**Kick-off: gantry thermal cutting machine, 2500 x 6000**

Small steel fabricators want to cut their own plate instead of buying it cut. They need a CNC gantry machine for oxy-fuel and plasma that they can set up on an ordinary workshop floor. We expect to build 120 a year. It is a low-priced product, so cost weighs heavily in every choice.

What it must do:
- Cut plate of 6 to 80 mm over 2500 x 6000 mm, moving at up to 6 m/min, with an error of no more than 0.5 mm a metre.
- Carry a standard machine torch with a 32 mm barrel, 5 kg at most, and let the operator tilt it by hand 45 degrees to either side anywhere in the area.
- Work over the customer's own table, which stands on the floor, with its slats 150 mm up.
- Stand on a floor that is up to 30 mm out of level.
- Fit a bay of 4 x 7.5 m, with the controls and plasma source outside it, and weigh under 700 kg without that source.
- Run from 230 V, single phase, 600 W.

We deliver a 160 A plasma source beside the machine, with its own three-phase feed. Its torch is fitted later, so the moving supply lines need room for a lead of 20 mm.

Gas fittings follow EN 560: G1/4 for oxygen, G3/8 left-hand for fuel. Nobody may be able to swap the two gases. An emergency stop must end motion, gas and arc, and resetting it must restart none of them.

The shop is unheated, 5 to 40 °C, with sparks, grinding dust and heat from the cut.

We are general machine builders. We can't mill anything near 3 m long, and the volume doesn't pay for moulds.

**Design reasoning**

## What plate and torch demand

On slats at 150 mm, plate tops lie between 156 mm (6 mm plate) and 230 mm (80 mm plate). A stroke of 120 mm puts the nozzle tip at 145 to 265 mm, which reaches thin plate and clears the thickest by 35 mm.

I estimate the gantry at 76 kg: beam with fittings 43, trucks 20, carriage 13. For sizing, the carriage counts as 18 kg, to allow for a heavy torch. Full speed in 0.1 s means 1 m/s². The worst case isn't acceleration but one truck stalling while the other pushes.

## Layout choices

| Question | Chosen | Rejected, and why |
|---|---|---|
| Base | Two separate tube tracks | A tied frame: its ties would run through the customer's table |
| Long drive | Rack and pinion on both sides | A 32 mm screw of 10 mm lead needs 600 rpm, but whirls near 15.1 × 27 × 10⁷ / 6000² = 113 rpm |
| | | One-sided drive: moving the far truck takes 150 N, which loads the driven side's blocks, 337 mm apart, with 150 × 2880 / 337 = 1.3 kN at every start, half their static rating |
| Long guide | 20 mm supported shafts, open ball bushes | Profile rails want a straighter seat than we can machine over 6.5 m |
| Beam | Aluminium extrusion, 230 x 80 mm, about 26 kg | Steel box of the same size with 4 mm walls: 55 kg, and its rail seats need milling |

The gauge is 2880 mm. With the torch at the end of its travel, fully lowered and tilted 45 degrees, its valve knob passes the base tube by 10 mm.

## Tracks on an uneven floor

Each 200 x 120 x 5 mm tube stands on three cross feet with M16 studs, which give 38 mm of levelling. The tube sags most with a truck 610 mm beyond the last foot: 490 × 610² × 3010 / (3 × 210 000 × 7.73×10⁶) = 0.11 mm. The aluminium rail adds its own bend between and beyond the sleepers, which is to be tested.

Seven sleepers carry the rail profiles on each tube. Their 8 mm holes around M5 screws let each track move 1.5 mm either way, so gauge and straightness are set on site rather than machined.

## Keeping the gantry square

Two dowels hold the right beam end square to its truck. Truck plate, riser and beam are reamed together, so no separate position tolerances add up. The left end turns on a pin in a ball bearing and floats 2 mm each way. The beam grows 2880 × 23×10⁻⁶ × 20 = 1.3 mm over 20 K, so tracks should be set near 20 °C. In a colder shop, the pin must start 0.07 mm a kelvin inward of its slot's middle, in a warmer one as much outward.

Each truck homes to its own switch. If one stalls, the other can load the right blocks with 600 × 2880 / 337 = 5.1 kN, against a static rating of about 2.7 kN. Closed-loop drivers therefore raise an alarm at 1 mm of lag, and the controller stops all three motors. Whether that comes before the blocks are overloaded isn't shown: the load at that lag plus the stopping distance must be worked out before release.

## A pinion that follows its rack

A fixed pinion would bind or rattle on an unmachined extrusion. Each drive hangs on a swing plate, pressed into mesh by a spring. The pivot lies on the rack's pitch line, so thrust along the rack doesn't swing it. The spring's 230 N gives 230 × 75 / 65 = 265 N at the pinion; the teeth part with 600 × tan 20° = 218 N at stall.

One unit, with a 5:1 planetary reducer and a 20-tooth pinion of module 1.5, serves all three places. Only the motor differs.

| Axis | Needed | Available while running |
|---|---|---|
| Y, worst truck | 50 kg × 1 m/s² + about 100 N drag = 150 N | 300 N (2.0 × 5 × 0.95 / 0.015, rounded down and halved) |
| X | 18 N + about 50 N drag | 195 N |
| Z | About 7 kg: 70 N | 200 N |

The drag figures are estimates to be tested. At 18.85 mm a motor turn, 6 m/min needs 318 rpm.

## Carriage, lifter and torch

Two 15 mm profile rails lie on the beam: the front one against an extruded shoulder, the rear one shimmed from the carriage. The carriage bends the beam by 177 × 2880³ / (48 × 69 000 × 3.49×10⁶) = 0.37 mm at mid-span, and the beam's own 43 kg by 5 × 422 × 2880³ / (384 × 69 000 × 3.49×10⁶) = 0.55 mm. Together that is 0.9 mm, against the 5 to 10 mm at which a gas nozzle usually stands above the plate; with plasma, the height control corrects it by the arc voltage.

A 3 mm pitch screw lifts the torch. At an efficiency near 0.3 it locks itself and needs no brake. Two curved slots in a swivel plate give the tilt.

## Hoses, cables and the stop

The long drag chain runs in a trough outside the left rail, and a second chain runs along the beam. Both keep a middle lane, 22 and 25 mm wide, for the plasma lead.

Oxygen and fuel have different threads and different quick couplings. Plain hose tails would be alike for both gases, and a new hose would go on by its colour alone. Every hose therefore comes ready-crimped: the torch hoses with nuts for valve and arrestor, G1/4 for oxygen and G3/8 left-hand for fuel, the supply hoses with their elbow and quick coupling. The flange screws are 40.3 mm apart on the oxygen valves and 37 mm on the fuel valve; their holes give only 0.5 mm of play, so neither fits the other's port. Valves are normally shut. The stop button drops a self-holding contactor that feeds motors, valves and arc start; it can only be reset once the controller has cleared its outputs.

## Pieces for 120 machines a year

| Pieces | Material | Process and its demands |
|---|---|---|
| Base tubes, feet, cleats, sleepers | S235 | Sawn stock; bases welded |
| Beam, rail profiles | Aluminium 6063 | Extruded; guide holes spotted through each one's own rail or support |
| Truck, carriage and swing plates | Aluminium 6061 | Laser-cut; fits reamed or bored, the carriage plate's front edge milled |
| Lifter and torch blocks | Aluminium 6061 | Milled; a lifter block's bearing seats in one set-up |
| Trough, trays, covers, shield, cabinet walls | DC01 | Cut, folded, powder-coated; louvres punched |
| Pins, collars | 11SMnPb30 | Turned from bar |
| Pinions | C45 | Hobbed, induction-hardened, bore ground |
| Gas manifold | Brass | Sawn, drilled, degreased for oxygen |

Long and cross guides, racks, motors, reducers, chains, valves, ready-crimped hoses, torch, controller and plasma source are bought.

## Assembly and service

Bases come first, then tracks and trough. The trucks are built on the bench and bolted under the beam, and the gantry is fed onto the rails before their ends are closed. Pinions, carriage, lifter and chains follow, then covers. The supply hoses are fed in from the carriage, coupling first: at 22 mm it passes the beam's grommets, which are 36 mm wide inside. The console connects through keyed plugs and a screwed earth lead. A worn pinion comes off downwards once its guard is removed.

## Check against the brief

| Target | Verdict |
|---|---|
| 2500 x 6000 mm, 6 to 80 mm plate | Travel and height met; cut quality to be tested |
| 6 m/min | Met on calculated force; drag to be tested |
| 0.5 mm a metre | To be tested; one full motor step is 0.09 mm |
| 5 kg torch | Met on lifting force, 200 N for about 70 N; stiffness to be tested |
| 45 degree tilt | Movement met, 10 mm clear; the middle of the tilted tip stays 9 mm above 6 mm plate, so bevels on thin plate are to be tested, with the torch up to 21 mm lower in its clamp |
| Slats at 150 mm | Met on a level floor; where the floor rises by 30 mm, only 5 mm is left above 80 mm plate, too little to cut, so the torch must be set 13 mm higher in its clamp |
| 30 mm floor error | Met, 38 mm |
| 4 x 7.5 m bay | Met, about 3.4 x 6.7 m |
| Under 700 kg | About 650 kg by estimate: tracks 500, gantry 76, console 50, chains and lines 25. That is only 7% under, so the first machine must be weighed |
| 230 V, 600 W | Met: (350 W motor supply + about 100 W of 24 V loads) / 0.88 = 511 W |
| 20 mm plasma lead | Room met in both chains, 22 and 25 mm; the lead chosen must bear a bend of 100 mm radius |
| Gases can't be swapped | Met: the ends of every hose differ for each gas, and so do the valves' flange screws, 40.3 and 37 mm apart. A worn hose must be replaced by a ready-crimped one |
| Stop and reset | To be tested |
| Dust, heat, 5 to 40 °C | To be tested |
| No moulds, no milling near 3 m | Met: no piece that we make is moulded, and the long ones are extruded, sawn or folded, with no milling |
| Low price | Not costed; due before release, extrusion dies included |

Trade-offs, and what stays open:
- Shafts and racks have no bellows, so they need regular brushing.
- The torch has no breakaway and can be bent by a tipped plate. This is open: a breakaway holder must be added.
- The heat shield stops 35 mm short of the torch's travel at each end and leaves the beam's front face exposed. It must grow to at least 2500 mm, and the heating of that face is still to be worked out.
- The console must be anchored; free-standing, it tips at an estimated 55 to 95 N.
- A replacement shaft support needs its holes opened out, and washers, to suit the threads spotted through the old one.

design.py (build123d, millimetres) builds the pieces and their assembly, and ends with product, the parts list, where each made piece names the folder of its shop programs. Its other words: bodies: what moves as one, the first standing still; joins: how the copies of a body hold; joints: a tree, each at 0 in the pose drawn; loops: pins that close a linkage; couples: gears, screws, belts and cables; springs: their two ends; cables: drawn only; order: each copy with the way it comes from, and how far; show: about six seconds of the product at work; beside: lies by the product; yearly: how many are made in a year; spec: the ratings, loads, sizes and flows of such a product; drives: what moves each axis; tools: tool points with their payload; unit: two parts of one bought reducer or screw; tolerances: datums, sizes and fits that matter, by piece. Part 1 of 5:

FILE: design.py
"""Light gantry machine for oxy-fuel and plasma cutting, 2500 x 6000 mm."""
import math
from collections import defaultdict, namedtuple
from functools import cache

from build123d import *


UP, DOWN, RIGHT, LEFT, BACK, FRONT = (0, 0, 1), (0, 0, -1), (1, 0, 0), (-1, 0, 0), (0, 1, 0), (0, -1, 0)
ON, UNDER = (Align.CENTER, Align.CENTER, Align.MIN), (Align.CENTER, Align.CENTER, Align.MAX)
BOTH = (1, -1)

# ---- Threads: ISO metric coarse, and the pipe threads of the gas fittings: G1/4 for oxygen, G3/8 left-hand for fuel (EN 560), Rp1/8 for the plug
G14, G38, G18 = 13.157, 16.662, 9.728
PITCH = {2: 0.4, 3: 0.5, 4: 0.7, 5: 0.8, 6: 1, 8: 1.25, 10: 1.5, 12: 1.75, 14: 2, 16: 2, G14: 1.337, G38: 1.337, G18: 0.907}
TAP_DRILL = {2: 1.6, 3: 2.5, 4: 3.3, 5: 4.2, 6: 5, 8: 6.8, 10: 8.5, 12: 10.2, 14: 12, 16: 14, G14: 11.8, G38: 15.25, G18: 8.6}
CLEARANCE = {2: 2.4, 3: 3.4, 4: 4.5, 5: 5.5, 6: 6.6, 8: 9, 10: 10.5}
SUNK_HEAD, DRILL_POINT = 2.24, 0.3  # per diameter: an ISO 10642 head, a 118 degree point
LEAD_IN = 0.5  # the chamfer at the mouth of each fit
EDGE_BREAK = 0.25  # dressed by hand on the cut edges of sheets and sections that are too large to tumble
PRESS, N7 = 0.03, 0.02  # how much a seat is under a pressed bush, and under a ball bearing or a dowel
CLINCH_HOLE, CLINCH_SHANK, CLINCH_D, CLINCH_H = 5.4, 0.9, 7.9, 2  # M4 self-clinching nut
WASHERS = {5: (5.3, 10, 1), 12: (13, 24, 2.5)}  # ISO 7089: bore, outside, thickness
WIDE_WASHERS = {4: (4.3, 12, 1), 5: (5.3, 15, 2)}  # ISO 7093, and the thick DIN 7349
ANCHOR_HOLE = 11  # for the M10 floor anchors that are set on site

# A set of like holes. kind: "clear", "sunk" and "tap" by screw size; "drill", "seat" (flat floor), the H7 fits "ream" and "bore", and a fit's second "mouth" by diameter.
Holes = namedtuple("Holes", "kind size depth way points blind", defaults=[False])


def grid(xs, ys, zs):
    return [(x, y, z) for x in xs for y in ys for z in zs]


def pair(half, middle=0):
    return [middle - half, middle + half]


def row(count, pitch, middle=0):
    return [middle + (k - (count - 1) / 2) * pitch for k in range(count)]


def point(frame, p=(0, 0, 0)):
    return tuple((frame * Pos(*p)).position)


def heading(frame, v):
    return tuple(Vector(point(frame, v)) - frame.position)


# ---- Travel
Y_TRAVEL, X_TRAVEL, Z_TRAVEL, TILT = 6000, 2500, 120, 45
Y_AT, Z_AT = 1005, 70
SPEED, LIFT_SPEED = 100, 25  # mm a second
OVERTRAVEL, SENSE_GAP = 5, 11  # from the end of travel to the buffer, and to the limit switch, which trips 2 mm before the buffer is met

# ---- Bases
GAUGE = 2880  # the tilted torch clears the tubes at both ends of its travel
TUBE_L, TUBE_W, TUBE_H, TUBE_WALL, TUBE_R, TUBE_TOP = 6000, 200, 120, 5, 10, 250
FOOT_L, FOOT_W, FOOT_H, FOOT_R, FOOT_YS, STUD_X, STUD_L = 320, 60, 50, 8, row(3, 2400), 135, 130
PAD_D, PAD_T, PAD_ANCHOR_Y = 100, 12, 36
CLEAT_SIDE = 20
SLEEPER_L, SLEEPER_W, SLEEPER_T, SLEEPER_YS, SLEEPER_SCREW_X = 160, 80, 12, row(7, 980), 62
SLEEPER_HOLE = 8  # wide, so that each track can be set straight and to gauge on its tube
TROUGH_X, TROUGH_L, TROUGH_W, TROUGH_H, TROUGH_T, TROUGH_Y = -275, 980, 170, 60, 1.5, -180  # one section to a sleeper, from that sleeper's middle
TROUGH_SCREW_X, TROUGH_SCREW_YS = 73, pair(28)
DECK_L, DECK_W, DECK_FOOT = 1020, 124, 81.5  # the long chain's upper run glides on this deck, and hoses and cables lie under it
BASE = {s: Pos(s * GAUGE / 2, TUBE_L / 2, TUBE_TOP) for s in BOTH}

# ---- Rack and pinion: module 1.5, 20 degrees
MODULE, PRESSURE, BACKLASH, PINION_TEETH, RATIO = 1.5, 20, 0.06, 20, 5
TOOTH, PINION_R = math.pi * MODULE, MODULE * PINION_TEETH / 2
RACK_SIDE, RACK_OVERHANG, RACK_HOLE_X = 15, 2, -8.5  # the pitch line overhangs its carrier, and a long rack's back bears on the shaft support; screws from the pitch line
RACK_HOLE, RACK_HOLE_ZONE = 4.8, 0.6  # ISO 273 coarse for M4, so that each length can be set to pitch, and the position of the tapped holes under it
Y_RACK_TEETH, X_RACK_TEETH, RACK_SCREW_YS, X_RACK_SCREWS = 345, 540, row(9, 197), row(8, 350)
Y_RACKS, RACK_L = 4, Y_RACK_TEETH * TOOTH  # lengths to a side; each has its own screws, the outer ones 25 mm from its ends
PINION_W, HUB_D, HUB_L, PINION_BORE, KEY_W, KEY_DEPTH = 14, 24, 8, 12, 4, 1.8

# ---- Long rails: two sections a side, each with a TBR20 supported shaft and two lengths of rack
RAIL_L, RAIL_W, RAIL_H, RAIL_ROOF, RAIL_FLOOR, RAIL_HOLE_X, RAIL_PORT_X = 2 * RACK_L, 78, 40, 7, 7, 20, 12
SHAFT_D, SHAFT_Z, SUPPORT_W, SUPPORT_T, SHAFT_SCREW_YS = 20, 29, 55, 6, row(16, 200)
SHAFT_JOINT, SPIGOT_D, SPIGOT_L = 200, 10, 20  # the shafts meet this far past the joint of their supports
BUSH_W, BUSH_H, BUSH_TOP, BUSH_HOLE_X = 68, 27.5, 50, 27
Bush = namedtuple("Bush", "long hole_y")
BUSHES = {-1: Bush(50, 18.5), 1: Bush(96, 35)}  # TBR20UU blocks on the left, TBR20LUU on the right, where they keep the beam square
END_T, BUFFER_D, BUFFER_L, BUFFER_STUD, BUFFER_AT = 6, 20, 30, 6, (22, 34)
RAIL_TOP = TUBE_TOP + SLEEPER_T + RAIL_H
RAIL = {s: Pos(s * GAUGE / 2, TUBE_L / 2, RAIL_TOP) * Rot(0, 0, 90 - 90 * s) for s in BOTH}  # +x is outboard

# ---- Drive unit, the same on all three: z = 0 is the underside of its carrier, the rack lies toward -x
MOTOR_SIDE, MOTOR_HOLE, MOTOR_PILOT, MOTOR_SHAFT, MOTOR_FLANGE = 57, 47.14 / 2, 38.1, 8, 5  # NEMA 23
Y_MOTOR_L, X_MOTOR_L, REDUCER_L, ENCODER_D, ENCODER_L = 76, 56, 50, 44, 16
SWING_T, SWING_DROP, SWING_PIVOT, SWING_RANGE, SWING_HALF = 12, 14, (-PINION_R, 65), 1.2, 30
PIN_D, PIN_HEAD_D, PIN_HEAD_T, PIN_PLAY, SWING_BUSH_D = 14, 22, 3, 0.1, 18
SPRING_AT, SPRING_D, SPRING_WIRE, SPRING_L, SPRING_FREE, SPRING_COILS = (60, 75), 10, 2, 28, 34.5, 9  # 230 N: 265 N at the pinion, whose teeth part with 218 N at stall
LUG_W, LUG_SIDE, LUG_Y, LUG_SCREW_X = 40, 30, 100, 13
GUARD_T, GUARD_HALF, GUARD_H, GUARD_LIP, GUARD_SCREWS = 1, 19.5, 26, -10, ([25.5], pair(10))
WINDOW_HALF, WINDOW_STOP = 32, 30.35  # the reducer meets the window before the pinion can jump a tooth
PLATE_T = 12
SWING_Z = -SWING_DROP - SWING_T
PINION_Z = SWING_Z - 1 - HUB_L - PINION_W
MESH = RACK_OVERHANG + PINION_R

# ---- Trucks: x is outboard of the rail, y from the beam's middle, z from the truck plate's underside
BEAM_Y, TRUCK_Z = 995, RAIL_TOP + BUSH_TOP
COVER_X, COVER_Y, COVER_H, COVER_T = (-35, 145), (-210, 300), 140, 1.2
COVER_NOTCH, COVER_SLOT, COVER_GATE, COVER_SCREW_XS = (-119, 155), (65, 50), (-60, 55, 100), (0, 110)
COVER_LOUVRE, COVER_LOUVRE_ZS = (100, 16, 6), row(4, 22, 80)
END_PLATE_YS = pair(RAIL_L - Y_TRAVEL / 2, TUBE_L / 2 - Y_TRAVEL / 2 + Y_AT - BEAM_Y)  # where the rail's ends stand at the ends of travel
BUSH_YS = {s: [y - end * (BUFFER_L + OVERTRAVEL + bush.long / 2) for y, end in zip(END_PLATE_YS, (-1, 1))] for s, bush in BUSHES.items()}
RISER_X, RISER_HALF, RISER_T, RISER_SCREWS = (-85, 20), 110, 20, ((-65, 0), pair(85))
RISER_DOWEL, RISER_DOWELS = (8, 40), ([-32], pair(98))  # they hold the beam square to the right truck
PIVOT_X, PIVOT_D, PIVOT_SEAT, PIVOT_TIP, DISC_H = -60, 12, 12, -22, 2.6  # skew pivot under the left beam end
PIVOT_FLOAT, PIVOT_PLAY = 2, 0.3  # its slot lets the beam grow with heat and the gauge stray
TRUCK = {s: Pos(s * GAUGE / 2, BEAM_Y, TRUCK_Z) for s in BOTH}
PINION_Y = {1: TUBE_L / 2 - 441 * TOOTH - BEAM_Y, -1: TUBE_L / 2 - 399 * TOOTH - BEAM_Y}
TRUCK_DRIVE = {s: Pos(s * (RAIL_W / 2 + MESH), PINION_Y[s]) * Rot(0, 0, 90 - 90 * s) for s in BOTH}
SWITCH_W, SWITCH_T, SWITCH_L, SWITCH_HOLES, SWITCH_LANE, LEAD_HOLE_YS = 30, 26, 70, (48, 62), 52, (-137, 163)
SWITCH_FREE, SWITCH_BLOCK_T = 40, 12  # no metal lies ahead of a switch but its target
BOX_W, BOX_L, BOX_H, BOX_HOLE, TRUCK_BOX_AT = 44, 60, 34, 36, (-95, 245)
ARM_T, ARM_W, ARM_Y, ARM_RISE_X = 5, 60, 100, -175  # carries the long chain's moving end

# ---- Beam: origin in the middle of its underside
BEAM_L, BEAM_W, BEAM_H, BEAM_WALL, BEAM_ROOF, BEAM_PAD, BEAM_WEBS = GAUGE + 40, 230, 80, 3, 4, 6, (-61.5, 56.5)
BEAM_GROOVE_ZS, BEAM_GROOVE = (16, 58), (5, 3)
BEAM_RIB_W, BEAM_RIB_H = 14, 10  # a rib in the floor of each outer chamber takes the trucks' screws, tightened to 10 N m
GUIDE_L, GUIDE_SIDE, GUIDE_YS, GUIDE_HOLE_XS, GUIDE_SINK = 2680, 15, (-95, 75), row(45, 60), 5.3  # HGR15 rail
SHOULDER_W, SHOULDER_H = 3, 3  # the front rail is set against this edge; the rear one is set and shimmed from the carriage
BLOCK_L, BLOCK_W, BLOCK_TOP, BLOCK_HOLE, BLOCK_THREAD, BLOCK_XS = 61, 34, 28, 13, 5, pair(44)  # HGH15 block
TRAY_X, TRAY_Y, TRAY_W, TRAY_H, TRAY_T = (-1400, -25, 1350), -3, 118, 24, 1
TRAY_SCREWS = [(x, TRAY_Y + 51 * (-1) ** k) for k, x in enumerate(row(8, 340, TRAY_X[1]))]
GROMMET_D, GROMMET_X, GROMMET_YS = 40, -430, pair(24, TRAY_Y)
BEAM_EARTHS = grid([25 - BEAM_L / 2], (-50, TRAY_Y), [BEAM_H])
SHIELD_L, SHIELD_H, SHIELD_W, SHIELD_T, SHIELD_SCREW_XS, SHIELD_SCREW_Y = 2430, 40, 30, 1.5, row(6, 460), -96
SHIELD_FLOAT = 1  # each way in its slots, for the scatter of the beam's holes and for heat
STOP_T, STOP_W, STOP_H, STOP_BUFFER_Z = 25, 30, 54, 39  # the cross buffers' blocks
BEAM_Z = TRUCK_Z + PLATE_T + RISER_T
BEAM = Pos(0, BEAM_Y, BEAM_Z)

# ---- Carriage: origin on the underside of its plate, over the beam's middle
CARRIAGE_HALF, CARRIAGE_FRONT, CARRIAGE_BACK, SPACER_H, BLOCK_SINK, X_MOTOR_X = 75, -118, 215, 22, 3, 95
APRON_H, APRON_SCREW_XS = 168, (-66, -49, 49, 66)
APRON_SCREW_ZS, SPACER_W = (PLATE_T / 2, -SPACER_H / 2), 2 * (GUIDE_YS[0] - CARRIAGE_FRONT)  # the apron bears on the plate's edge and on the front spacer
X_AT = 23 * TOOTH
CARRIAGE_Z = BEAM_Z + BEAM_H + BLOCK_TOP + SPACER_H
CARRIAGE = Pos(X_AT, BEAM_Y, CARRIAGE_Z)
CARRIAGE_DRIVE = Pos(X_MOTOR_X, BEAM_W / 2 + MESH) * Rot(0, 0, 90)
STOP_X = X_TRAVEL / 2 + CARRIAGE_HALF + OVERTRAVEL + BUFFER_L
MAST_Y, MAST_T, MAST_H, MAST_X, MAST_FOOT, MAST_SHELF, MAST_LEGS = -60, 5, 250, (-72, 110), 34, 64, (18, 26)
MAST_SCREWS, LAMP_AT, LAMP_D, LAMP_H, LAMP_HOLE = ((-55, 50), [-37]), (80, -22), 66, 80, 18
VALVE_XS, VALVE_Z, MANIFOLD_L, MANIFOLD_SIDE, GALLERY_D = row(3, 55, 17), 216, 160, 25, 7
VALVE_FLANGE, PORT_D = (48, 6), 6
VALVE_SCREWS = {G14: ((-18.5, -8), (18.5, 8)), G38: ((-18.5, 0), (18.5, 0))}  # 40.3 and 37 apart, so that a valve fits only its own gas's port
SEAL_BORE, SEAL_CORD, SEAL_GROOVE = 9, 1.5, (2, 1.2)  # the O-ring under each valve
POST_Y, POST_T, POST_SCREWS = 39, 4, ((8, 68), [20])  # carries the cross chain's moving end
CARRIAGE_BOX_AT, CARRIAGE_EARTH = (-45, 16), (35, -15.5, PLATE_T)

# ---- Lifter: origin at the middle of the lower edge of its back
LIFT_W, LIFT_D, LIFT_H, LIFT_BACK, LIFT_PLATE, LIFT_COVER = 76, 78, 205, 8, 12, 1
QUILL_Y, QUILL_D, QUILL_PLAY, QUILL_BUSH_D, QUILL_SOCKET = -29, 25, 0.08, 28, 6
QUILL_DOWEL, QUILL_DOWEL_XS = (4, 12), pair(8.5)  # two in each end clock the torch arm to the slide
ROD_X, ROD_Y, ROD_D, ROD_SOCKET, LM_D, LM_L = 25, -45, 10, 6, 19, 29  # LM10UU ball bush
KEEPER_Y = -31.5  # a screw and a wide washer keep each bush in its seat
SCREW_Y, SCREW_D, SCREW_LEAD, JOURNAL_D, NUT_D = -61, 12, 3, 8, 20  # Tr12 x 3
NUT_SEAT = 1.5  # the slide's set screw enters the nut so far, and keeps it in when the torch is driven down
SLIDE_W, SLIDE_Y, SLIDE_H, HEAD_SINK = 73, (-75, -11), 36, 9
COUPLING_D, COUPLING_L, COUPLING_GAP = 19, 25, 3
LANTERN_BORE, LANTERN_H, LANTERN_NECK, LANTERN_FLOOR = 22, 31, 18, 2
LIFT_MOTOR_D, LIFT_MOTOR_L, LIFT_MOTOR_SHAFT, LIFT_MOTOR_HOLE = 38, 68, 6, 11
LIFT_MOUNTS, MICRO_X, MICRO_HOLE, WIRE_HOLE = (pair(28), (40, 130)), 22, 4.75, (-10, 178)
MICRO_RISE, MICRO_LUG_XS, MICRO_LUG_L = 9, row(3, 8), 6.4  # SS-5GL: its screws from the foot or the head, and its solder lugs from those screws
STEP_X, STEP_Y, STEP_H, STEP_R = 9, -17.5, 6, 6  # a step in each face of the slide takes a switch, and its floor presses the lever
LIFT_STOPS, LIFT_STOP_H = (pair(27), [-66]), 10.5  # set screws that take the slide 2 mm past its stroke, once a switch has tripped
LIFT_DROP = 152
LIFT = CARRIAGE * Pos(0, CARRIAGE_FRONT - PLATE_T, -LIFT_DROP)
SLIDE_Z = (LIFT_H - SLIDE_H - Z_TRAVEL) / 2 + Z_AT
LIFT_RODS = grid(pair(ROD_X), [ROD_Y], [0])
B608, B6001 = (8, 22, 7, 12.5), (12, 28, 8, 17.1)  # bore, outside, width, inner ring

# ---- Torch holder and torch
HOLDER_H, HOLDER_W, HOLDER_R, HOLDER_L, HOLDER_TOP = 30, 30, 19, 80, -65
SWIVEL_D, SWIVEL_T, SWIVEL_R, SWIVEL_SCREW_Z, DOWEL_D = 72, 6, 27, 9.5, 6
TORCH_D, TORCH_REACH, CLAMP_HALF, CLAMP_GAP, CLAMP_WALL, CLAMP_EAR = 32, 40, 34, 1, 7, 10
TORCH_TIP, INLET_R, INLET_Z, ARRESTOR_L = -67, 13, 92, 42
HOSE_THREAD, HOSE_END_L = 9, 25  # the male ends of valves and arrestors, and the nut and ferrule of a ready-crimped hose
QUILL_L = SLIDE_Z - HOLDER_TOP + 2 * QUILL_SOCKET
HOLDER = LIFT * Pos(0, QUILL_Y, HOLDER_TOP - HOLDER_H / 2)
SWIVEL = HOLDER * Pos(0, -HOLDER_L)
TORCH = SWIVEL * Pos(0, -SWIVEL_T - TORCH_REACH)

# ---- Drag chains. frame: the fixed pin, x along the lower run; end: the moving pin; droop: radius of the upper run's sag
Chain = namedtuple("Chain", "axis pitch high wide wall radius links droop frame end fixed moving")
LINK_SWING, LINK_BAR, CHAIN_FOOT, CHAIN_LIFT, CHAIN_SCREW = (-1.5, 29.5), 4, 55, 1, (40, 16)
LONG = Chain("Y", 62.5, 50, 114, 7, 125, 58, 5500, BASE[-1] * Pos(TROUGH_X, 100, SLEEPER_T + TROUGH_T + 25 + CHAIN_LIFT) * Rot(0, 0, 90),
             (-1965, 250), "frame", "gantry")
CROSS = Chain("X", 50, 38, 89, 7, 100, 39, math.inf, BEAM * Pos(-250, TRAY_Y, BEAM_H + TRAY_T + 19 + CHAIN_LIFT),
              (437, 200), "gantry", "carriage")
# Where each line lies across a chain; the middle of both stays free for a plasma torch's lead of 20 mm
LONG_LANES = {"earth": 47, "oxygen": 38, "control": 26.5, "right": 16.5, "fuel": -16.5, "cross": -27.5, "left": -37, "limits": -46}
CROSS_LANES = {"oxygen": -31, "control": -19.5, "earth": -12.5, "fuel": 20.5, "cross": 32}


def chain_end(chain):
    return chain.frame * Pos(chain.end[0], 0, chain.end[1]) * Rot(0, 180, 0)


def foot_holes(chain, way):
    """The screws of a chain's end piece: way is -1 on the fixed end, 1 on the moving one."""
    return Holes("sunk", 4, LINK_BAR + CHAIN_LIFT, (0, 0, way), grid([way * CHAIN_SCREW[0]], pair(CHAIN_SCREW[1]), [way * (chain.high / 2 - LINK_BAR)]))


def under_foot(chain, way, frame):
    """Where those screws meet the piece that stands at frame."""
    end = chain.frame if way < 0 else chain_end(chain)
    return [point(frame.inverse() * end, (x, y, way * (chain.high / 2 + CHAIN_LIFT))) for x, y, _ in foot_holes(chain, way).points]


# ---- Console: origin on the floor under its middle, its face toward -y
CONSOLE_W, CONSOLE_D, CONSOLE_H, CONSOLE_T, CONSOLE_Z, CONSOLE_LIP, DOOR_T, FLOOR_T = 440, 300, 1185, 2, 15, 25, 2, 12
CONSOLE = Pos(-2055, -90) * Rot(0, 0, 37)
CONSOLE_LOUVRE, CONSOLE_LOUVRE_YS, CONSOLE_LOUVRE_ZS = (90, 14, 6), pair(55, 20), row(8, 22, 475)
Panel = namedtuple("Panel", "w h z")
CNC, HEIGHT, STRIP = Panel(300, 180, 1085), Panel(290, 100, 830), Panel(300, 76, 955)
PANEL_T, PANEL_RIM, PANEL_DEPTH, STRIP_T = 6, 15, 45, 1.5
PILOT_D, PILOT_HOLE, PILOT_L, PILOT_NUT = 22, 22.5, 30, 6  # 22 mm panel devices
BUTTON_XS, STOP_BUTTON_X = row(5, 36, -50), 100
MAIN_AT, USB_AT, GLAND_AT = (-10, 1035), (65, 1075), (105, 70)
SOCKETS = [(y, z) for z in (170, 110) for y in row(3, 55, -35)]
# Each socket has its own number of poles, so that a plug fits no other
CONNECTORS = [("Socket", "Plug", 15), ("Right motor socket", "Right motor plug", 12), ("Cross motor socket", "Cross motor plug", 10),
              ("Left motor socket", "Left motor plug", 14), ("Limits socket", "Limits plug", 7), ("Source socket", "Source plug", 5)]
BACKPLATE_Y, BACKPLATE_Z, BACKPLATE_H, BACKPLATE_LIP = -103, 495, 530, 25
Module = namedtuple("Module", "w h d at")
DRIVERS = [Module(34, 104, 76, (x, 60)) for x in row(3, 60, -100)]
MOTOR_SUPPLY, LOGIC_SUPPLY = Module(115, 215, 30, (120, -135)), Module(97, 159, 30, (-60, -150))
DIN_L, DIN_AT, DIN_W, DIN_H = 260, (0, 195), 35, 7.5  # EN 60715 top-hat rail
BREAKER, CONTACTOR, TERMINALS = Module(36, 82, 70, (-80, 195)), Module(45, 76, 84, (-20, 195)), Module(80, 48, 42, (62, 195))
BOARD_W, BOARD_H, BOARD_T, BOARD_AT, BOARD_HOLES, STANDOFF_L = 120, 80, 1.6, (110, 65), (pair(55), pair(35)), 8
BOARD_PLUGS = {"supply": (-42, -28), "contactor": (-28, -28), "outputs": (10, -28), "controller": (0, 28), "limits": (34, 28)}
DOOR_SCREWS = (pair(CONSOLE_W / 2 - 15), row(3, 520, 600))
CONSOLE_FEET, FOOT_STUD, CONSOLE_ANCHOR_X = (pair(190), pair(130)), 10, 150
BACKPLATE_EARTHS, DOOR_EARTH, FLANK_EARTH = [(180, 195), (180, 150)], (-150, 700), (60, 70)
TUBE_EARTHS = grid([-TUBE_W / 2], pair(25, 85 - TUBE_L / 2), [-TUBE_H / 2])
BACKPLATE = CONSOLE * Location(Plane((0, BACKPLATE_Y, BACKPLATE_Z), x_dir=LEFT, z_dir=BACK))
FACE = CONSOLE * Location(Plane((0, -CONSOLE_D / 2, 0), x_dir=RIGHT, z_dir=FRONT))
FLANK = CONSOLE * Location(Plane((CONSOLE_W / 2, 0, 0), x_dir=BACK, z_dir=RIGHT))

# ---- Plasma source: origin on the floor under the middle of its face
SOURCE_W, SOURCE_D, SOURCE_H, SOURCE_Z, SOURCE_RIM = 315, 520, 580, 50, 18
SOURCE = Pos(-2540, 1260) * Rot(0, 0, 40)


# ======================================================================================================== Holes
def carrier_holes(drive):
    """What a plate needs to carry a drive unit."""
    return [Holes("ream", 10, PLATE_T, UP, [point(drive, (*SWING_PIVOT, 0))]),
            Holes("clear", 5, PLATE_T, DOWN, [point(drive, p) for p in grid(pair(LUG_SCREW_X, SPRING_AT[0]), [LUG_Y], [PLATE_T])])]


def box_holes(at):
    return Holes("tap", 4, PLATE_T, DOWN, grid([at[0]], pair(BOX_HOLE, at[1]), [PLATE_T]))


def bush_holes(s):
    return Holes("clear", 6, PLATE_T, DOWN, grid(pair(BUSH_HOLE_X), [y for at in BUSH_YS[s] for y in pair(BUSHES[s].hole_y, at)], [PLATE_T]))


def cover_holes(s, kind, depth, inset):
    return [Holes(kind, 4, depth, way, grid([s * x for x in COVER_SCREW_XS], [y + inset * way[1]], [PLATE_T / 2]), kind == "tap")
            for y, way in zip(COVER_Y, (BACK, FRONT))]


def switch_holes(frame, depth, blind=False):
    return Holes("tap", 4, depth, heading(frame, DOWN), [point(frame, (0, y, 0)) for y in SWITCH_HOLES], blind)


def riser_holes(s, kind, depth, z=0, x0=0):
    return Holes(kind, 6, depth, UP, grid([x0 + s * x for x in RISER_SCREWS[0]], RISER_SCREWS[1], [z]))


def riser_dowel_holes(depth, x0=0, press=0):
    return Holes("ream", RISER_DOWEL[0] - press, depth, UP, grid([x0 + x for x in RISER_DOWELS[0]], RISER_DOWELS[1], [0]))


def quill_dowel_holes(way, y, z, fit):
    return Holes("ream", QUILL_DOWEL[0] + fit, QUILL_DOWEL[1] / 2 + 1, way, grid(QUILL_DOWEL_XS, [y], [z]), True)


def panel_holes(panel):
    return grid(pair(panel.w / 2 - 7), pair(panel.h / 2 - 7), [0])


def module_holes(m):
    return [(m.at[0], y, 0) for y in pair(m.h / 2 + 5, m.at[1])]


def micro_holes(z):
    return grid(pair(MICRO_HOLE, MICRO_X), [-LIFT_BACK], [z])


# Each truck has its own home switch at the near end; the left one has the far end's too.
TRUCK_SWITCHES = {s: [Location(Plane((s * SWITCH_LANE, y - end * SENSE_GAP, 0), x_dir=(end, 0, 0), z_dir=DOWN)) for y, end in zip(END_PLATE_YS, ends)]
                  for s, ends in ((1, [-1]), (-1, [-1, 1]))}
BEAM_SWITCHES = [Location(Plane((-X_TRAVEL / 2 - CARRIAGE_HALF - SENSE_GAP - SWITCH_W / 2, -BEAM_W / 2, -24), x_dir=RIGHT, z_dir=FRONT)),  # it senses the apron's flag
                 Location(Plane((X_TRAVEL / 2 + X_MOTOR_X + GUARD_HALF + SENSE_GAP + SWITCH_W / 2, BEAM_W / 2, BEAM_H + 20), x_dir=RIGHT, z_dir=BACK))]  # it senses the pinion's guard
FAR_SWITCH = BEAM_SWITCHES[1] * Pos(0, 0, SWITCH_BLOCK_T)  # on a block, clear of the rack
FLAG = Location(Plane((SWITCH_W / 2 - CARRIAGE_HALF, -PLATE_T, PLATE_T - APRON_H + SWITCH_W / 2), x_dir=RIGHT, z_dir=FRONT))  # on the apron
SWITCH_BLOCK_YS = [y - sum(SWITCH_HOLES) / 2 for y in SWITCH_HOLES]
STOPS = [Pos(s * STOP_X, GUIDE_YS[1], BEAM_H) * Rot(0, 0, 90 - 90 * s) for s in BOTH]
STOP_SCREWS = grid([STOP_T / 2], pair(9), [0])
ARM_SCREWS = grid([-125], pair(18, ARM_Y), [0])
BLOCK_SCREWS = grid([x for at in BLOCK_XS for x in pair(BLOCK_HOLE, at)], pair(BLOCK_HOLE), [0])
DECK_SCREWS = [(x, y + at, PLATE_T) for at in GUIDE_YS for x, y, _ in BLOCK_SCREWS]
MICRO_ZS = (LIFT_PLATE + MICRO_RISE, LIFT_H - LIFT_PLATE - MICRO_RISE)
MAST = CARRIAGE * Pos(0, 0, PLATE_T)
ARM_H, POST_H = under_foot(LONG, 1, TRUCK[-1])[0][2], under_foot(CROSS, 1, MAST)[0][2]
RAIL_SCREW_YS = sorted({s * y for at in SLEEPER_YS for y in pair(20, at + RAIL_L / 2) for s in BOTH if abs(y) < RAIL_L / 2})
SLEEPER_HOLES = [Holes("drill", SLEEPER_HOLE, SLEEPER_T, DOWN, grid(pair(SLEEPER_SCREW_X), [0], [SLEEPER_T])),
                 Holes("sunk", 5, SLEEPER_T, UP, grid(pair(RAIL_HOLE_X), pair(20), [0]))]
LIFT_PLATE_HOLES = [Holes("tap", 4, 12, FRONT, grid(pair(ROD_X), [-LIFT_BACK], [LIFT_PLATE / 2]), True),
                    *[Holes("tap", 3, 7, (-s, 0, 0), [(s * LIFT_W / 2, QUILL_Y, LIFT_PLATE / 2)], True) for s in BOTH]]
GALLERY_MOUTH = (VALVE_XS[1] - MANIFOLD_L / 2, -MANIFOLD_SIDE / 2, 0)
MOTOR_SCREWS, LIFT_MOTOR_SCREWS = (pair(MOTOR_HOLE), pair(MOTOR_HOLE)), (pair(LIFT_MOTOR_HOLE), pair(LIFT_MOTOR_HOLE))

# Truck plate, riser and beam are bolted up square, reamed through in one pass, and marked as a set
REAMED_TOGETHER = {"Right truck plate": riser_dowel_holes(PLATE_T), "Riser": riser_dowel_holes(RISER_T, press=N7), "Beam": riser_dowel_holes(BEAM_PAD, GAUGE / 2)}
# Each shaft support and guide rail is clamped in its place and marked for it, and these holes are spotted through its own
SPOTTED_THROUGH = {"Rail profile": Holes("tap", 5, RAIL_ROOF, DOWN, grid(pair(RAIL_HOLE_X), SHAFT_SCREW_YS, [0])),
                   "Beam": Holes("tap", 4, BEAM_PAD, DOWN, grid(GUIDE_HOLE_XS, GUIDE_YS, [BEAM_H]))}
RACK_THREADS = Holes("tap", 4, RAIL_ROOF, DOWN, grid([RAIL_W / 2 + RACK_OVERHANG + RACK_HOLE_X], [at + y for at in pair(RACK_L / 2) for y in RACK_SCREW_YS], [0]))

HOLES = {
    "Base tube": [Holes("tap", 5, TUBE_WALL, DOWN, grid(pair(SLEEPER_SCREW_X), SLEEPER_YS, [0])), Holes("tap", 4, TUBE_WALL, RIGHT, TUBE_EARTHS)],
    "Cross foot": [Holes("tap", 16, FOOT_H, DOWN, grid(pair(STUD_X), [0], [0]))],
    "Foot pad": [Holes("tap", 16, PAD_T, DOWN, [(0, 0, PAD_T)]), Holes("drill", ANCHOR_HOLE, PAD_T, DOWN, grid([0], pair(PAD_ANCHOR_Y), [PAD_T]))],
    "Sleeper": SLEEPER_HOLES,
    "Long sleeper": [*SLEEPER_HOLES, Holes("tap", 5, SLEEPER_T, DOWN, grid(pair(TROUGH_SCREW_X, TROUGH_X), TROUGH_SCREW_YS, [SLEEPER_T]))],
    "Rail profile": [SPOTTED_THROUGH["Rail profile"], RACK_THREADS,
                     Holes("tap", 5, RAIL_FLOOR, UP, grid(pair(RAIL_HOLE_X), RAIL_SCREW_YS, [-RAIL_H])),
                     *[Holes("tap", 5, 13, (0, -s, 0), grid(pair(RAIL_PORT_X), [s * RAIL_L / 2], [-6.5]), True) for s in BOTH]],
    "End plate": [Holes("clear", 5, END_T, DOWN, grid(pair(RAIL_PORT_X), [-6.5], [END_T])), Holes("tap", 6, END_T, DOWN, [(*BUFFER_AT, END_T)])],
    "Trough": [Holes("clear", 5, TROUGH_T, DOWN, grid(pair(TROUGH_SCREW_X), [y - TROUGH_Y for y in TROUGH_SCREW_YS], [TROUGH_T])),
               Holes("clear", 4, TROUGH_T, DOWN, under_foot(LONG, -1, BASE[-1] * Pos(TROUGH_X, TROUGH_Y, SLEEPER_T)))],
    "Glide deck": [Holes("clear", 5, TROUGH_T, DOWN, grid(pair(TROUGH_SCREW_X), [TROUGH_SCREW_YS[1], *[TROUGH_L + y for y in TROUGH_SCREW_YS]], [TROUGH_T]))],
    "Right truck plate": [bush_holes(1), *carrier_holes(TRUCK_DRIVE[1]), *cover_holes(1, "tap", 9, COVER_T), riser_holes(1, "clear", PLATE_T), REAMED_TOGETHER["Right truck plate"],
                          switch_holes(TRUCK_SWITCHES[1][0], PLATE_T), Holes("drill", 6, PLATE_T, DOWN, [(SWITCH_LANE, LEAD_HOLE_YS[0], PLATE_T)])],
    "Left truck plate": [bush_holes(-1), *carrier_holes(TRUCK_DRIVE[-1]), *cover_holes(-1, "tap", 9, COVER_T),
                         box_holes(TRUCK_BOX_AT), Holes("tap", 6, PLATE_T, UP, ARM_SCREWS), *[switch_holes(at, PLATE_T) for at in TRUCK_SWITCHES[-1]],
                         Holes("drill", 6, PLATE_T, DOWN, grid([-SWITCH_LANE], LEAD_HOLE_YS, [PLATE_T]))],
    "Riser": [riser_holes(1, "clear", RISER_T), REAMED_TOGETHER["Riser"]],
    "Switch block": [Holes("clear", 4, SWITCH_BLOCK_T, DOWN, grid([0], SWITCH_BLOCK_YS, [SWITCH_BLOCK_T]))],
    "Pivot block": [riser_holes(-1, "sunk", RISER_T), Holes("bore", B6001[1] - N7, PIVOT_SEAT, DOWN, [(-PIVOT_X, 0, RISER_T)], True),
                    Holes("drill", 22, RISER_T, DOWN, [(-PIVOT_X, 0, RISER_T)])],
    "Swing plate": [Holes("sunk", 5, SWING_T, UP, grid(*MOTOR_SCREWS, [0])), Holes("bore", MOTOR_PILOT, SWING_T, DOWN, [(0, 0, SWING_T)]),
                    Holes("ream", SWING_BUSH_D - PRESS, SWING_T, DOWN, [(*SWING_PIVOT, SWING_T)]), Holes("tap", 3, SWING_T, UP, grid(*GUARD_SCREWS, [0]))],
    "Pinion guard": [Holes("clear", 3, GUARD_T, UP, grid(*GUARD_SCREWS, [-GUARD_T]))],
    "Spring lug": [Holes("tap", 5, 12, DOWN, grid(pair(LUG_SCREW_X), [0], [0]), True),
                   Holes("tap", 14, LUG_SIDE, FRONT, [(0, LUG_SIDE / 2, SWING_Z + SWING_T / 2)])],  # the spring goes in and works within this thread's core
    "Pinion": [Holes("tap", 4, HUB_D / 2 - PINION_BORE / 2, LEFT, [(HUB_D / 2, 0, PINION_W + HUB_L / 2)])],
    "Chain arm": [Holes("clear", 6, ARM_T, UP, [(x, y, -ARM_T) for x, y, _ in ARM_SCREWS]), Holes("tap", 4, ARM_T, DOWN, under_foot(LONG, 1, TRUCK[-1]))],
    "Beam": [SPOTTED_THROUGH["Beam"], Holes("tap", 4, BEAM_PAD, DOWN, grid([x + X_MOTOR_X for x in X_RACK_SCREWS], [BEAM_W / 2 + RACK_OVERHANG + RACK_HOLE_X], [BEAM_H])),
             Holes("tap", 5, BEAM_PAD, DOWN, [point(at, p) for at in STOPS for p in STOP_SCREWS]),
             Holes("tap", 4, BEAM_ROOF, DOWN, [(x, y, BEAM_H) for x, y, *_ in TRAY_SCREWS + under_foot(CROSS, -1, BEAM) + BEAM_EARTHS]),
             Holes("drill", GROMMET_D, BEAM_ROOF, DOWN, grid([GROMMET_X], GROMMET_YS, [BEAM_H])),
             Holes("tap", 4, BEAM_PAD, UP, grid(SHIELD_SCREW_XS, [SHIELD_SCREW_Y], [0])),
             *[riser_holes(s, "tap", BEAM_RIB_H, x0=s * GAUGE / 2) for s in BOTH], REAMED_TOGETHER["Beam"],
             switch_holes(BEAM_SWITCHES[0], BEAM_PAD), switch_holes(BEAM_SWITCHES[1], BEAM_WALL + 1)],
    "Right tray": [Holes("clear", 4, TRAY_T, DOWN, [(x, y, TRAY_T) for x, y in TRAY_SCREWS[4:]])],
    "Left tray": [Holes("clear", 4, TRAY_T, DOWN, [(x, y, TRAY_T) for x, y in TRAY_SCREWS[:4]]),
                  Holes("clear", 4, TRAY_T, DOWN, under_foot(CROSS, -1, BEAM * Pos(0, 0, BEAM_H))),
                  Holes("drill", GROMMET_D, TRAY_T, DOWN, grid([GROMMET_X], GROMMET_YS, [TRAY_T]))],
    "Heat shield": [Holes("clear", 4, SHIELD_T, UP, grid(SHIELD_SCREW_XS, [SHIELD_SCREW_Y], [-SHIELD_T]))],
    "Stop block": [Holes("clear", 5, STOP_H, DOWN, [(x, y, STOP_H) for x, y, _ in STOP_SCREWS]), Holes("tap", 6, BUFFER_STUD + 2, RIGHT, [(0, 0, STOP_BUFFER_Z)], True)],
    "Carriage spacer": [Holes("clear", 4, SPACER_H, DOWN, BLOCK_SCREWS), Holes("tap", 5, 15, BACK, grid(APRON_SCREW_XS, [-SPACER_W / 2], APRON_SCREW_ZS[1:]), True)],
    "Carriage plate": [Holes("clear", 4, PLATE_T, DOWN, DECK_SCREWS), Holes("seat", 8, BLOCK_SINK, DOWN, DECK_SCREWS, True),
                       *carrier_holes(CARRIAGE_DRIVE), box_holes(CARRIAGE_BOX_AT), Holes("tap", 4, PLATE_T, DOWN, [CARRIAGE_EARTH]),
                       Holes("tap", 5, PLATE_T, DOWN, grid(*MAST_SCREWS, [PLATE_T]) + grid(*POST_SCREWS, [PLATE_T])),
                       Holes("tap", 5, 15, BACK, grid(APRON_SCREW_XS, [CARRIAGE_FRONT], APRON_SCREW_ZS[:1]), True)],
    "Apron": [Holes("clear", 5, PLATE_T, BACK, grid(APRON_SCREW_XS, [-PLATE_T], APRON_SCREW_ZS)),
              Holes("sunk", 5, PLATE_T, FRONT, grid(LIFT_MOUNTS[0], [0], [z - LIFT_DROP for z in LIFT_MOUNTS[1]])),
              Holes("tap", 4, PLATE_T, BACK, [point(FLAG, (0, y, 0)) for y in SWITCH_BLOCK_YS])],
    "Mast": [Holes("clear", 5, MAST_T, DOWN, grid(*MAST_SCREWS, [MAST_T])),
             Holes("clear", 5, MAST_T, FRONT, grid([sum(VALVE_XS[1:]) / 2], [MAST_Y + MAST_T], pair(6, VALVE_Z))),
             Holes("clear", 4, MAST_T, UP, grid(pair(LAMP_HOLE, LAMP_AT[0]), [LAMP_AT[1]], [MAST_H - MAST_T])),
             Holes("drill", 25, MAST_T, FRONT, grid(VALVE_XS[::2], [MAST_Y + MAST_T], [VALVE_Z])),
             Holes("drill", 10, MAST_T, UP, [(LAMP_AT[0], LAMP_AT[1] + 10, MAST_H - MAST_T)])],
    "Gas manifold": [Holes("drill", GALLERY_D, MANIFOLD_L / 2 + PORT_D, RIGHT, [GALLERY_MOUTH], True), Holes("tap", G18, 10, RIGHT, [GALLERY_MOUTH], True),
                     *[Holes("tap", d, 11, FRONT, [(x, 0, 0)], True) for x, d in zip(VALVE_XS[::2], (G14, G38))],
                     Holes("drill", PORT_D, MANIFOLD_SIDE / 2, BACK, grid(VALVE_XS, [-MANIFOLD_SIDE], [0]), True),
                     Holes("tap", 4, 7.5, BACK, [(at + x, -MANIFOLD_SIDE, z) for at, size in zip(VALVE_XS, (G14, G14, G38)) for x, z in VALVE_SCREWS[size]], True),
                     Holes("tap", 5, 14, FRONT, grid([sum(VALVE_XS[1:]) / 2], [0], pair(6)), True)],
    "Chain post": [Holes("clear", 5, POST_T, DOWN, grid(*POST_SCREWS, [POST_T])), Holes("tap", 4, POST_T, DOWN, under_foot(CROSS, 1, MAST))],
    "Lifter back": [Holes("sunk", 4, LIFT_BACK, FRONT, grid(pair(ROD_X), [0], [LIFT_PLATE / 2, LIFT_H - LIFT_PLATE / 2])),
                    Holes("tap", 5, LIFT_BACK, FRONT, grid(LIFT_MOUNTS[0], [0], LIFT_MOUNTS[1])),
                    Holes("tap", 2, 4.5, BACK, [p for z in MICRO_ZS for p in micro_holes(z)], True),
                    Holes("drill", 8, LIFT_BACK, FRONT, [(WIRE_HOLE[0], 0, WIRE_HOLE[1])])],
    "Lifter foot": [*LIFT_PLATE_HOLES, Holes("tap", 6, LIFT_PLATE, UP, grid(*LIFT_STOPS, [0])),
                    Holes("bore", B608[1], B608[2], DOWN, [(0, SCREW_Y, LIFT_PLATE)], True),
                    Holes("seat", 16, B608[2] + 2, DOWN, [(0, SCREW_Y, LIFT_PLATE)], True),
                    Holes("bore", ROD_D, ROD_SOCKET, DOWN, grid(pair(ROD_X), [ROD_Y], [LIFT_PLATE]), True),
                    Holes("bore", QUILL_BUSH_D, LIFT_PLATE, DOWN, [(0, QUILL_Y, LIFT_PLATE)])],
    "Lifter head": [*LIFT_PLATE_HOLES, Holes("tap", 6, LIFT_PLATE, DOWN, grid(*LIFT_STOPS, [LIFT_PLATE])),
                    Holes("bore", B608[1] - N7, LIFT_PLATE, UP, [(0, SCREW_Y, 0)]), Holes("mouth", B608[1] - N7, LEAD_IN, DOWN, [(0, SCREW_Y, LIFT_PLATE)]),
                    Holes("bore", ROD_D, ROD_SOCKET, UP, LIFT_RODS, True),
                    Holes("clear", 3, LIFT_PLATE, UP, grid(LIFT_MOTOR_SCREWS[0], pair(LIFT_MOTOR_HOLE, SCREW_Y), [0]))],
    "Lifter slide": [Holes("bore", LM_D, LM_L, UP, LIFT_RODS, True), Holes("ream", NUT_D, SLIDE_H, UP, [(0, SCREW_Y, 0)]),
                     Holes("bore", QUILL_D, QUILL_SOCKET, UP, [(0, QUILL_Y, 0)], True), Holes("clear", 8, SLIDE_H, UP, [(0, QUILL_Y, 0)]),
                     Holes("seat", 14, HEAD_SINK, DOWN, [(0, QUILL_Y, SLIDE_H)], True),
                     Holes("tap", 4, SCREW_Y - NUT_D / 2 - SLIDE_Y[0] + 1, BACK, [(0, SLIDE_Y[0], SLIDE_H / 2)]),
                     Holes("tap", 4, 9, UP, grid(pair(ROD_X), [KEEPER_Y], [0]), True), Holes("drill", ROD_D + 2, SLIDE_H, UP, LIFT_RODS),
                     quill_dowel_holes(UP, QUILL_Y, QUILL_SOCKET, N7)],
    "Quill": [Holes("tap", 8, 22, UP, [(0, 0, 0)], True), Holes("tap", 8, 22, DOWN, [(0, 0, QUILL_L)], True),
              quill_dowel_holes(UP, 0, 0, -N7), quill_dowel_holes(DOWN, 0, QUILL_L, -N7)],
    "Motor lantern": [Holes("clear", 3, LANTERN_H, DOWN, grid(*LIFT_MOTOR_SCREWS, [LANTERN_H])),
                      Holes("drill", 6, (LIFT_MOTOR_D - LANTERN_BORE) / 2 + 1, LEFT, [(LIFT_MOTOR_D / 2, 0, COUPLING_GAP + 5)])],
    "Lifter cover": [Holes("clear", 3, LIFT_COVER, (-s, 0, 0), grid([s * (LIFT_W / 2 + LIFT_COVER)], [QUILL_Y], [LIFT_PLATE / 2, LIFT_H - LIFT_PLATE / 2])) for s in BOTH],
    "Torch arm": [Holes("bore", QUILL_D, QUILL_SOCKET, DOWN, [(0, 0, HOLDER_H / 2)], True), Holes("clear", 8, HOLDER_H, DOWN, [(0, 0, HOLDER_H / 2)]),
                  Holes("seat", 14, HEAD_SINK, UP, [(0, 0, -HOLDER_H / 2)], True), Holes("ream", DOWEL_D - PRESS, 12, BACK, [(0, -HOLDER_L, 0)], True),
                  Holes("tap", 4, 14, BACK, grid([0], [-HOLDER_L], pair(SWIVEL_SCREW_Z)), True), quill_dowel_holes(DOWN, 0, HOLDER_H / 2 - QUILL_SOCKET, N7)],
    "Swivel plate": [Holes("sunk", 4, SWIVEL_T, BACK, grid([0], [-SWIVEL_T], pair(SWIVEL_SCREW_Z))), Holes("drill", DOWEL_D + 0.2, SWIVEL_T, BACK, [(0, -SWIVEL_T, 0)])],
    "Torch saddle": [Holes("tap", 5, 13, FRONT, grid(pair(SWIVEL_R), [TORCH_REACH], [0]), True), Holes("tap", 5, 13, BACK, grid(pair(SWIVEL_R), [CLAMP_GAP], [0]), True),
                     Holes("ream", DOWEL_D + 0.05, 12, FRONT, [(0, TORCH_REACH, 0)], True)],
    "Torch cap": [Holes("clear", 5, CLAMP_EAR, BACK, grid(pair(SWIVEL_R), [-CLAMP_GAP - CLAMP_EAR], [0]))],
    "Console body": [Holes("drill", CLINCH_HOLE, CONSOLE_T, BACK, [(x, -CONSOLE_D / 2, panel.z + z) for panel in (CNC, HEIGHT) for x, z, _ in panel_holes(panel)]),
                     Holes("drill", CLINCH_HOLE, CONSOLE_T, FRONT, grid(DOOR_SCREWS[0], [CONSOLE_D / 2], DOOR_SCREWS[1])),
                     Holes("drill", CLINCH_HOLE, CONSOLE_T, LEFT, [(CONSOLE_W / 2, *FLANK_EARTH)]),
                     Holes("drill", PILOT_HOLE, CONSOLE_T, BACK, grid([*BUTTON_XS, STOP_BUTTON_X], [-CONSOLE_D / 2], [STRIP.z])),
                     Holes("drill", PILOT_HOLE, CONSOLE_T, LEFT, [(CONSOLE_W / 2, y, z) for y, z in (MAIN_AT, USB_AT, GLAND_AT, *SOCKETS)])],
    "Console floor": [Holes("tap", 6, FLOOR_T, UP, grid(*CONSOLE_FEET, [0])), Holes("drill", ANCHOR_HOLE, FLOOR_T, UP, grid(pair(CONSOLE_ANCHOR_X), [0], [0]))],
    "Console door": [Holes("clear", 4, DOOR_T, FRONT, grid(DOOR_SCREWS[0], [DOOR_T], DOOR_SCREWS[1])), Holes("drill", 4, DOOR_T, FRONT, [(DOOR_EARTH[0], DOOR_T, DOOR_EARTH[1])])],
    "Backplate": [Holes("drill", CLINCH_HOLE, CONSOLE_T, DOWN, [p for m in (*DRIVERS, MOTOR_SUPPLY, LOGIC_SUPPLY) for p in module_holes(m)]
                        + grid(pair(DIN_L / 2 - 10), [DIN_AT[1]], [0]) + [(*at, 0) for at in BACKPLATE_EARTHS]),
                  Holes("drill", 4.2, CONSOLE_T, DOWN, [(BOARD_AT[0] + x, BOARD_AT[1] + y, 0) for x, y, _ in grid(*BOARD_HOLES, [0])])],
    "Button strip": [Holes("drill", PILOT_HOLE, STRIP_T, DOWN, grid([*BUTTON_XS, STOP_BUTTON_X], [0], [STRIP_T]))],
    "IO board": [Holes("drill", 3.2, BOARD_T, DOWN, grid(*BOARD_HOLES, [BOARD_T]))],
}


def reamer_drill(d):
    """The stock drill that leaves a reamer 0.1 to 0.2 mm."""
    return (math.ceil(round(10 * d, 3)) - 2) / 10


def pilot_depth(holes):
    """How far the drill goes into a blind hole at its full diameter."""
    return holes.depth + (3 * PITCH[holes.size] if holes.kind == "tap" else 1 if holes.kind == "ream" else 0)


# ======================================================================================================== Features
def drill(*sets):
    """Cuts sets of holes into the part that is being built."""
    for h in sets:
        d = CLEARANCE[h.size] if h.kind in ("clear", "sunk") else h.size
        with Locations(*[Plane(p, z_dir=-Vector(h.way)) for p in h.points]):
            Cylinder(d / 2, h.depth, align=UNDER, mode=Mode.SUBTRACT)
            if h.kind == "sunk":
                Cone(d / 2, SUNK_HEAD * h.size / 2, (SUNK_HEAD * h.size - d) / 2, align=UNDER, mode=Mode.SUBTRACT)
            if h.kind in ("ream", "bore", "mouth"):
                Cone(d / 2, d / 2 + LEAD_IN, LEAD_IN, align=UNDER, mode=Mode.SUBTRACT)
            if h.blind and h.kind not in ("seat", "bore"):
                core = {"tap": TAP_DRILL.get(h.size), "ream": reamer_drill(d), "drill": d}[h.kind]
                Cylinder(core / 2, pilot_depth(h), align=UNDER, mode=Mode.SUBTRACT)
                with Locations((0, 0, -pilot_depth(h))):
                    Cone(0, core / 2, DRILL_POINT * core, align=UNDER, mode=Mode.SUBTRACT)


def break_edges(part, t):
    """Chamfers both sides of each cut face of the sheet that is being built."""
    across = lambda edge: abs(edge.length - t) < 1e-3
    cut_faces = [face for face in part.faces() if any(map(across, face.edges()))]
    chamfer([edge for face in cut_faces for edge in face.edges() if not across(edge)], EDGE_BREAK)


def outline(*corners, r=0):
    """A closed sketch through (x, y) or (x, y, radius)."""
    with BuildSketch() as sketch:
        Polygon(*[c[:2] for c in corners], align=None)
        for c in corners:
            if radius := (c[2] if len(c) > 2 else r):
                fillet(sketch.vertices().sort_by_distance((c[0], c[1], 0))[0], radius)
    return sketch.sketch

def frame_of(xs, ys, r=0):
    return outline((xs[0], ys[0]), (xs[1], ys[0]), (xs[1], ys[1]), (xs[0], ys[1]), r=r)


def folded(t, *line):
    """The section of a sheet of thickness t along a middle line, bent at an inside radius of t."""
    pts = [Vector(p) for p in line]
    ways = [(b - a).normalized() for a, b in zip(pts, pts[1:])]
    sides = {1: [], -1: []}
    for p, a, b in zip(pts, [ways[0], *ways], [*ways, ways[-1]]):
        turn, out = a.cross(b).Z, Vector(-a.Y - b.Y, a.X + b.X) / (1 + a.dot(b))
        for s, side in sides.items():
            q = p + out * (s * t / 2)
            side.append((q.X, q.Y, 0 if abs(turn) < 1e-6 else t if s * turn > 0 else 2 * t))
    return outline(*sides[1], *sides[-1][::-1])


def channel(t, xs, floor, rim):
    """A folded U, by its outside sizes."""
    mid = floor + math.copysign(t / 2, rim - floor)
    return folded(t, (xs[0] + t / 2, rim), (xs[0] + t / 2, mid), (xs[1] - t / 2, mid), (xs[1] - t / 2, rim))


def along_x(section, x0, x1, mode=Mode.ADD):
    extrude(Plane.YZ.offset(x0) * section, x1 - x0, dir=RIGHT, mode=mode)


def along_y(section, y0, y1, mode=Mode.ADD):
    extrude(Plane.XZ.offset(-y0) * section, y1 - y0, dir=BACK, mode=mode)


def along_z(section, z0, z1, mode=Mode.ADD):
    extrude(Plane.XY.offset(z0) * section, z1 - z0, dir=UP, mode=mode)


def block(xs, ys, zs, mode=Mode.ADD):
    with Locations((sum(xs) / 2, sum(ys) / 2, sum(zs) / 2)):
        Box(abs(xs[1] - xs[0]), abs(ys[1] - ys[0]), abs(zs[1] - zs[0]), mode=mode)


def round_bar(d, z0, z1, at=Location(), mode=Mode.ADD):
    with Locations(at * Pos(0, 0, z0)):
        Cylinder(d / 2, z1 - z0, align=ON, mode=mode)


def hexagon(across, z0, z1, mode=Mode.ADD):
    with BuildSketch() as flats:
        RegularPolygon(across / 2, 6, major_radius=False)
    along_z(flats.sketch, z0, z1, mode)


def hex_socket(across, at):
    """A drilled and broached socket for a hex key, as deep as it is wide, in the end face at that place."""
    with BuildPart() as key:
        hexagon(across, -across, 0)
    add(at * key.part, mode=Mode.SUBTRACT)
    drill(Holes("drill", across, across + 2, heading(at, DOWN), [point(at)], True))


def turned(*profile):
    """Revolves (radius, z) about Z."""
    revolve(Plane.XZ * outline(*profile), Axis.Z)


def louvres(size, t, places):
    """Lances and raises hoods in a wall; each place lies on its outside, and the hoods open toward its -y."""
    length, width, high = size
    with BuildPart() as hood:
        along_x(outline((-width / 2, 0), (width / 2, 0), (-width / 2, high)), -length / 2, length / 2)
        along_y(outline((-length / 2, 0), (length / 2, 0), (length / 2 - high, high), (high - length / 2, high)), -width, width, Mode.INTERSECT)
        hollow = hood.part
        chamfer(hood.faces().sort_by(Axis.Y)[0].edges().sort_by(Axis.Z)[1:], EDGE_BREAK)
    add([at * hood.part for at in places])
    add([at * Pos(0, 0, -t) * hollow for at in places], mode=Mode.SUBTRACT)


def wall_place(at, out):
    return Location(Plane(at, x_dir=Vector(UP).cross(Vector(out)), z_dir=out))


# ======================================================================================================== Bases and rails
def box_section(xs, ys, r):
    with BuildSketch() as section:
        add(frame_of(xs, ys, r))
        offset(amount=-TUBE_WALL, mode=Mode.SUBTRACT)
    return section.sketch


@cache
def make_base_tube():
    with BuildPart() as tube:
        along_y(box_section(pair(TUBE_W / 2), (-TUBE_H, 0), TUBE_R), *pair(TUBE_L / 2))
        chamfer(tube.faces().filter_by(Axis.Y).edges(), EDGE_BREAK)
        drill(*HOLES["Base tube"])
    return tube.part


@cache
def make_cross_foot():
    with BuildPart() as foot:
        along_x(box_section(pair(FOOT_W / 2), (-FOOT_H, 0), FOOT_R), *pair(FOOT_L / 2))
        chamfer(foot.faces().filter_by(Axis.X).edges(), EDGE_BREAK)
        drill(*HOLES["Cross foot"])
    return foot.part


@cache
def make_foot_cleat():
    with BuildPart() as cleat:
        Box(CLEAT_SIDE, FOOT_W, CLEAT_SIDE, align=ON)
    return cleat.part


@cache
def make_foot_pad():
    with BuildPart() as pad:
        Cylinder(PAD_D / 2, PAD_T, align=ON)
        drill(*HOLES["Foot pad"])
    return pad.part


@cache
def make_sleeper():
    with BuildPart() as sleeper:
        Box(SLEEPER_L, SLEEPER_W, SLEEPER_T, align=ON)
        drill(*HOLES["Sleeper"])
    return sleeper.part


@cache
def make_long_sleeper():
    with BuildPart() as sleeper:  # reaches out under the trough
        block((TROUGH_X - TROUGH_W / 2, SLEEPER_L / 2), pair(SLEEPER_W / 2), (0, SLEEPER_T))
        chamfer(sleeper.faces().filter_by(Axis.X).edges(), EDGE_BREAK)
        drill(*HOLES["Long sleeper"])
    return sleeper.part


def rail_section():
    inside = (RAIL_FLOOR - RAIL_H, -RAIL_ROOF)
    with BuildSketch() as section:
        add(frame_of(pair(RAIL_W / 2), (-RAIL_H, 0), 1))
        add(frame_of(pair(RAIL_PORT_X), inside, 10), mode=Mode.SUBTRACT)
        for s in BOTH:
            add(frame_of(pair(5.5, s * 21), inside, 1.5), mode=Mode.SUBTRACT)
            add(frame_of(pair(3.5, s * 32.5), inside, 1), mode=Mode.SUBTRACT)  # T-slot for 8 mm nuts
            add(frame_of(pair(4, s * RAIL_W / 2), pair(4, -RAIL_H / 2)), mode=Mode.SUBTRACT)
    return section.sketch


@cache
def make_rail_profile():
    with BuildPart() as rail:
        along_y(rail_section(), *pair(RAIL_L / 2))
        chamfer(rail.faces().filter_by(Axis.Y).edges(), EDGE_BREAK)
        drill(*HOLES["Rail profile"])
    return rail.part


SUPPORT_HOLES = Holes("clear", 5, SUPPORT_T, DOWN, grid(pair(RAIL_HOLE_X), SHAFT_SCREW_YS, [SUPPORT_T]))
ALONG_RAIL = Pos(0, 0, SHAFT_Z) * Rot(-90, 0, 0)


@cache
def make_shaft_support():
    half = [(SUPPORT_W / 2, 0), (SUPPORT_W / 2, SUPPORT_T), (10, SUPPORT_T), (4, 16), (4, SHAFT_Z - 5)]
    with BuildPart() as support:
        along_y(outline(*half, *[(-x, z) for x, z in half[::-1]]), *pair(RAIL_L / 2))
        round_bar(SHAFT_D, *pair(RAIL_L), ALONG_RAIL, Mode.SUBTRACT)
        drill(SUPPORT_HOLES)
    return support.part


# The two shafts of a side lie along z, and meet at z = 0.
@cache
def make_guide_shaft():
    r, end = SHAFT_D / 2, -RAIL_L - SHAFT_JOINT
    with BuildPart() as shaft:
        turned((0, end), (r - 1, end), (r, end + 1), (r, 0), (SPIGOT_D / 2 - 0.005, 0), (SPIGOT_D / 2 - 0.005, SPIGOT_L - 1), (SPIGOT_D / 2 - 1, SPIGOT_L), (0, SPIGOT_L))
    return shaft.part


@cache
def make_mating_shaft():
    r, end = SHAFT_D / 2, RAIL_L - SHAFT_JOINT
    with BuildPart() as shaft:
        turned((0, end), (r - 1, end), (r, end - 1), (r, 0), (0, 0))
        drill(Holes("bore", SPIGOT_D, SPIGOT_L + 2, UP, [(0, 0, 0)], True))
    return shaft.part


def bush_threads(s):
    return Holes("tap", 6, 10, DOWN, grid(pair(BUSH_HOLE_X), pair(BUSHES[s].hole_y), [BUSH_TOP]))


@cache
def make_bush_block(s):
    half, long = [(BUSH_W / 2, BUSH_TOP), (BUSH_W / 2, BUSH_TOP - 10), (21, BUSH_TOP - 10), (21, BUSH_TOP - BUSH_H)], BUSHES[s].long
    with BuildPart() as bush:
        along_y(outline(*half, *[(-x, z) for x, z in half[::-1]]), *pair(long / 2))
        round_bar(SHAFT_D + 0.06, *pair(long), ALONG_RAIL, Mode.SUBTRACT)
        block(pair(6), pair(long), (0, SHAFT_Z), Mode.SUBTRACT)
        drill(bush_threads(s))
    return bush.part


def rack_holes(ys):
    return Holes("drill", RACK_HOLE, RACK_SIDE, DOWN, grid([RACK_HOLE_X], ys, [RACK_SIDE]))


Y_RACK_HOLES = rack_holes([at + y for at in row(Y_RACKS, RACK_L) for y in RACK_SCREW_YS])


def rack(teeth, holes):
    """Teeth toward +x, the pitch line on x = 0; both ends are cut in the middle of a gap."""
    lean, root, back = math.tan(math.radians(PRESSURE)), -1.25 * MODULE, MODULE - RACK_SIDE
    flank = [(x, TOOTH / 4 - BACKLASH / 2 - x * lean) for x in (root, MODULE)]
    tooth = [(x, -y) for x, y in flank] + flank[::-1]
    end = teeth * TOOTH / 2
    rim = Wire.make_polygon([(back, -end), (root, -end), *[(x, y + at) for at in row(teeth, TOOTH) for x, y in tooth], (root, end), (back, end)])
    bores = [Wire.make_circle(holes.size / 2, Plane((x, y, 0))) for x, y, _ in holes.points]
    return Solid.extrude(Face(rim, bores), (0, 0, RACK_SIDE))


@cache
def make_long_rack():
    return rack(Y_RACKS * Y_RACK_TEETH, Y_RACK_HOLES)  # four butted lengths, drawn as one run


@cache
def make_cross_rack():
    return rack(X_RACK_TEETH, rack_holes(X_RACK_SCREWS))


@cache
def make_end_plate():
    with BuildPart() as plate:  # its wing is the limit switch's target
        along_z(outline((-20, -22), (22, -22), (64, 24), (64, 45), (10, 45), (10, 20), (-2, 2), (-20, 2), r=3), 0, END_T)
        drill(*HOLES["End plate"])
    return plate.part
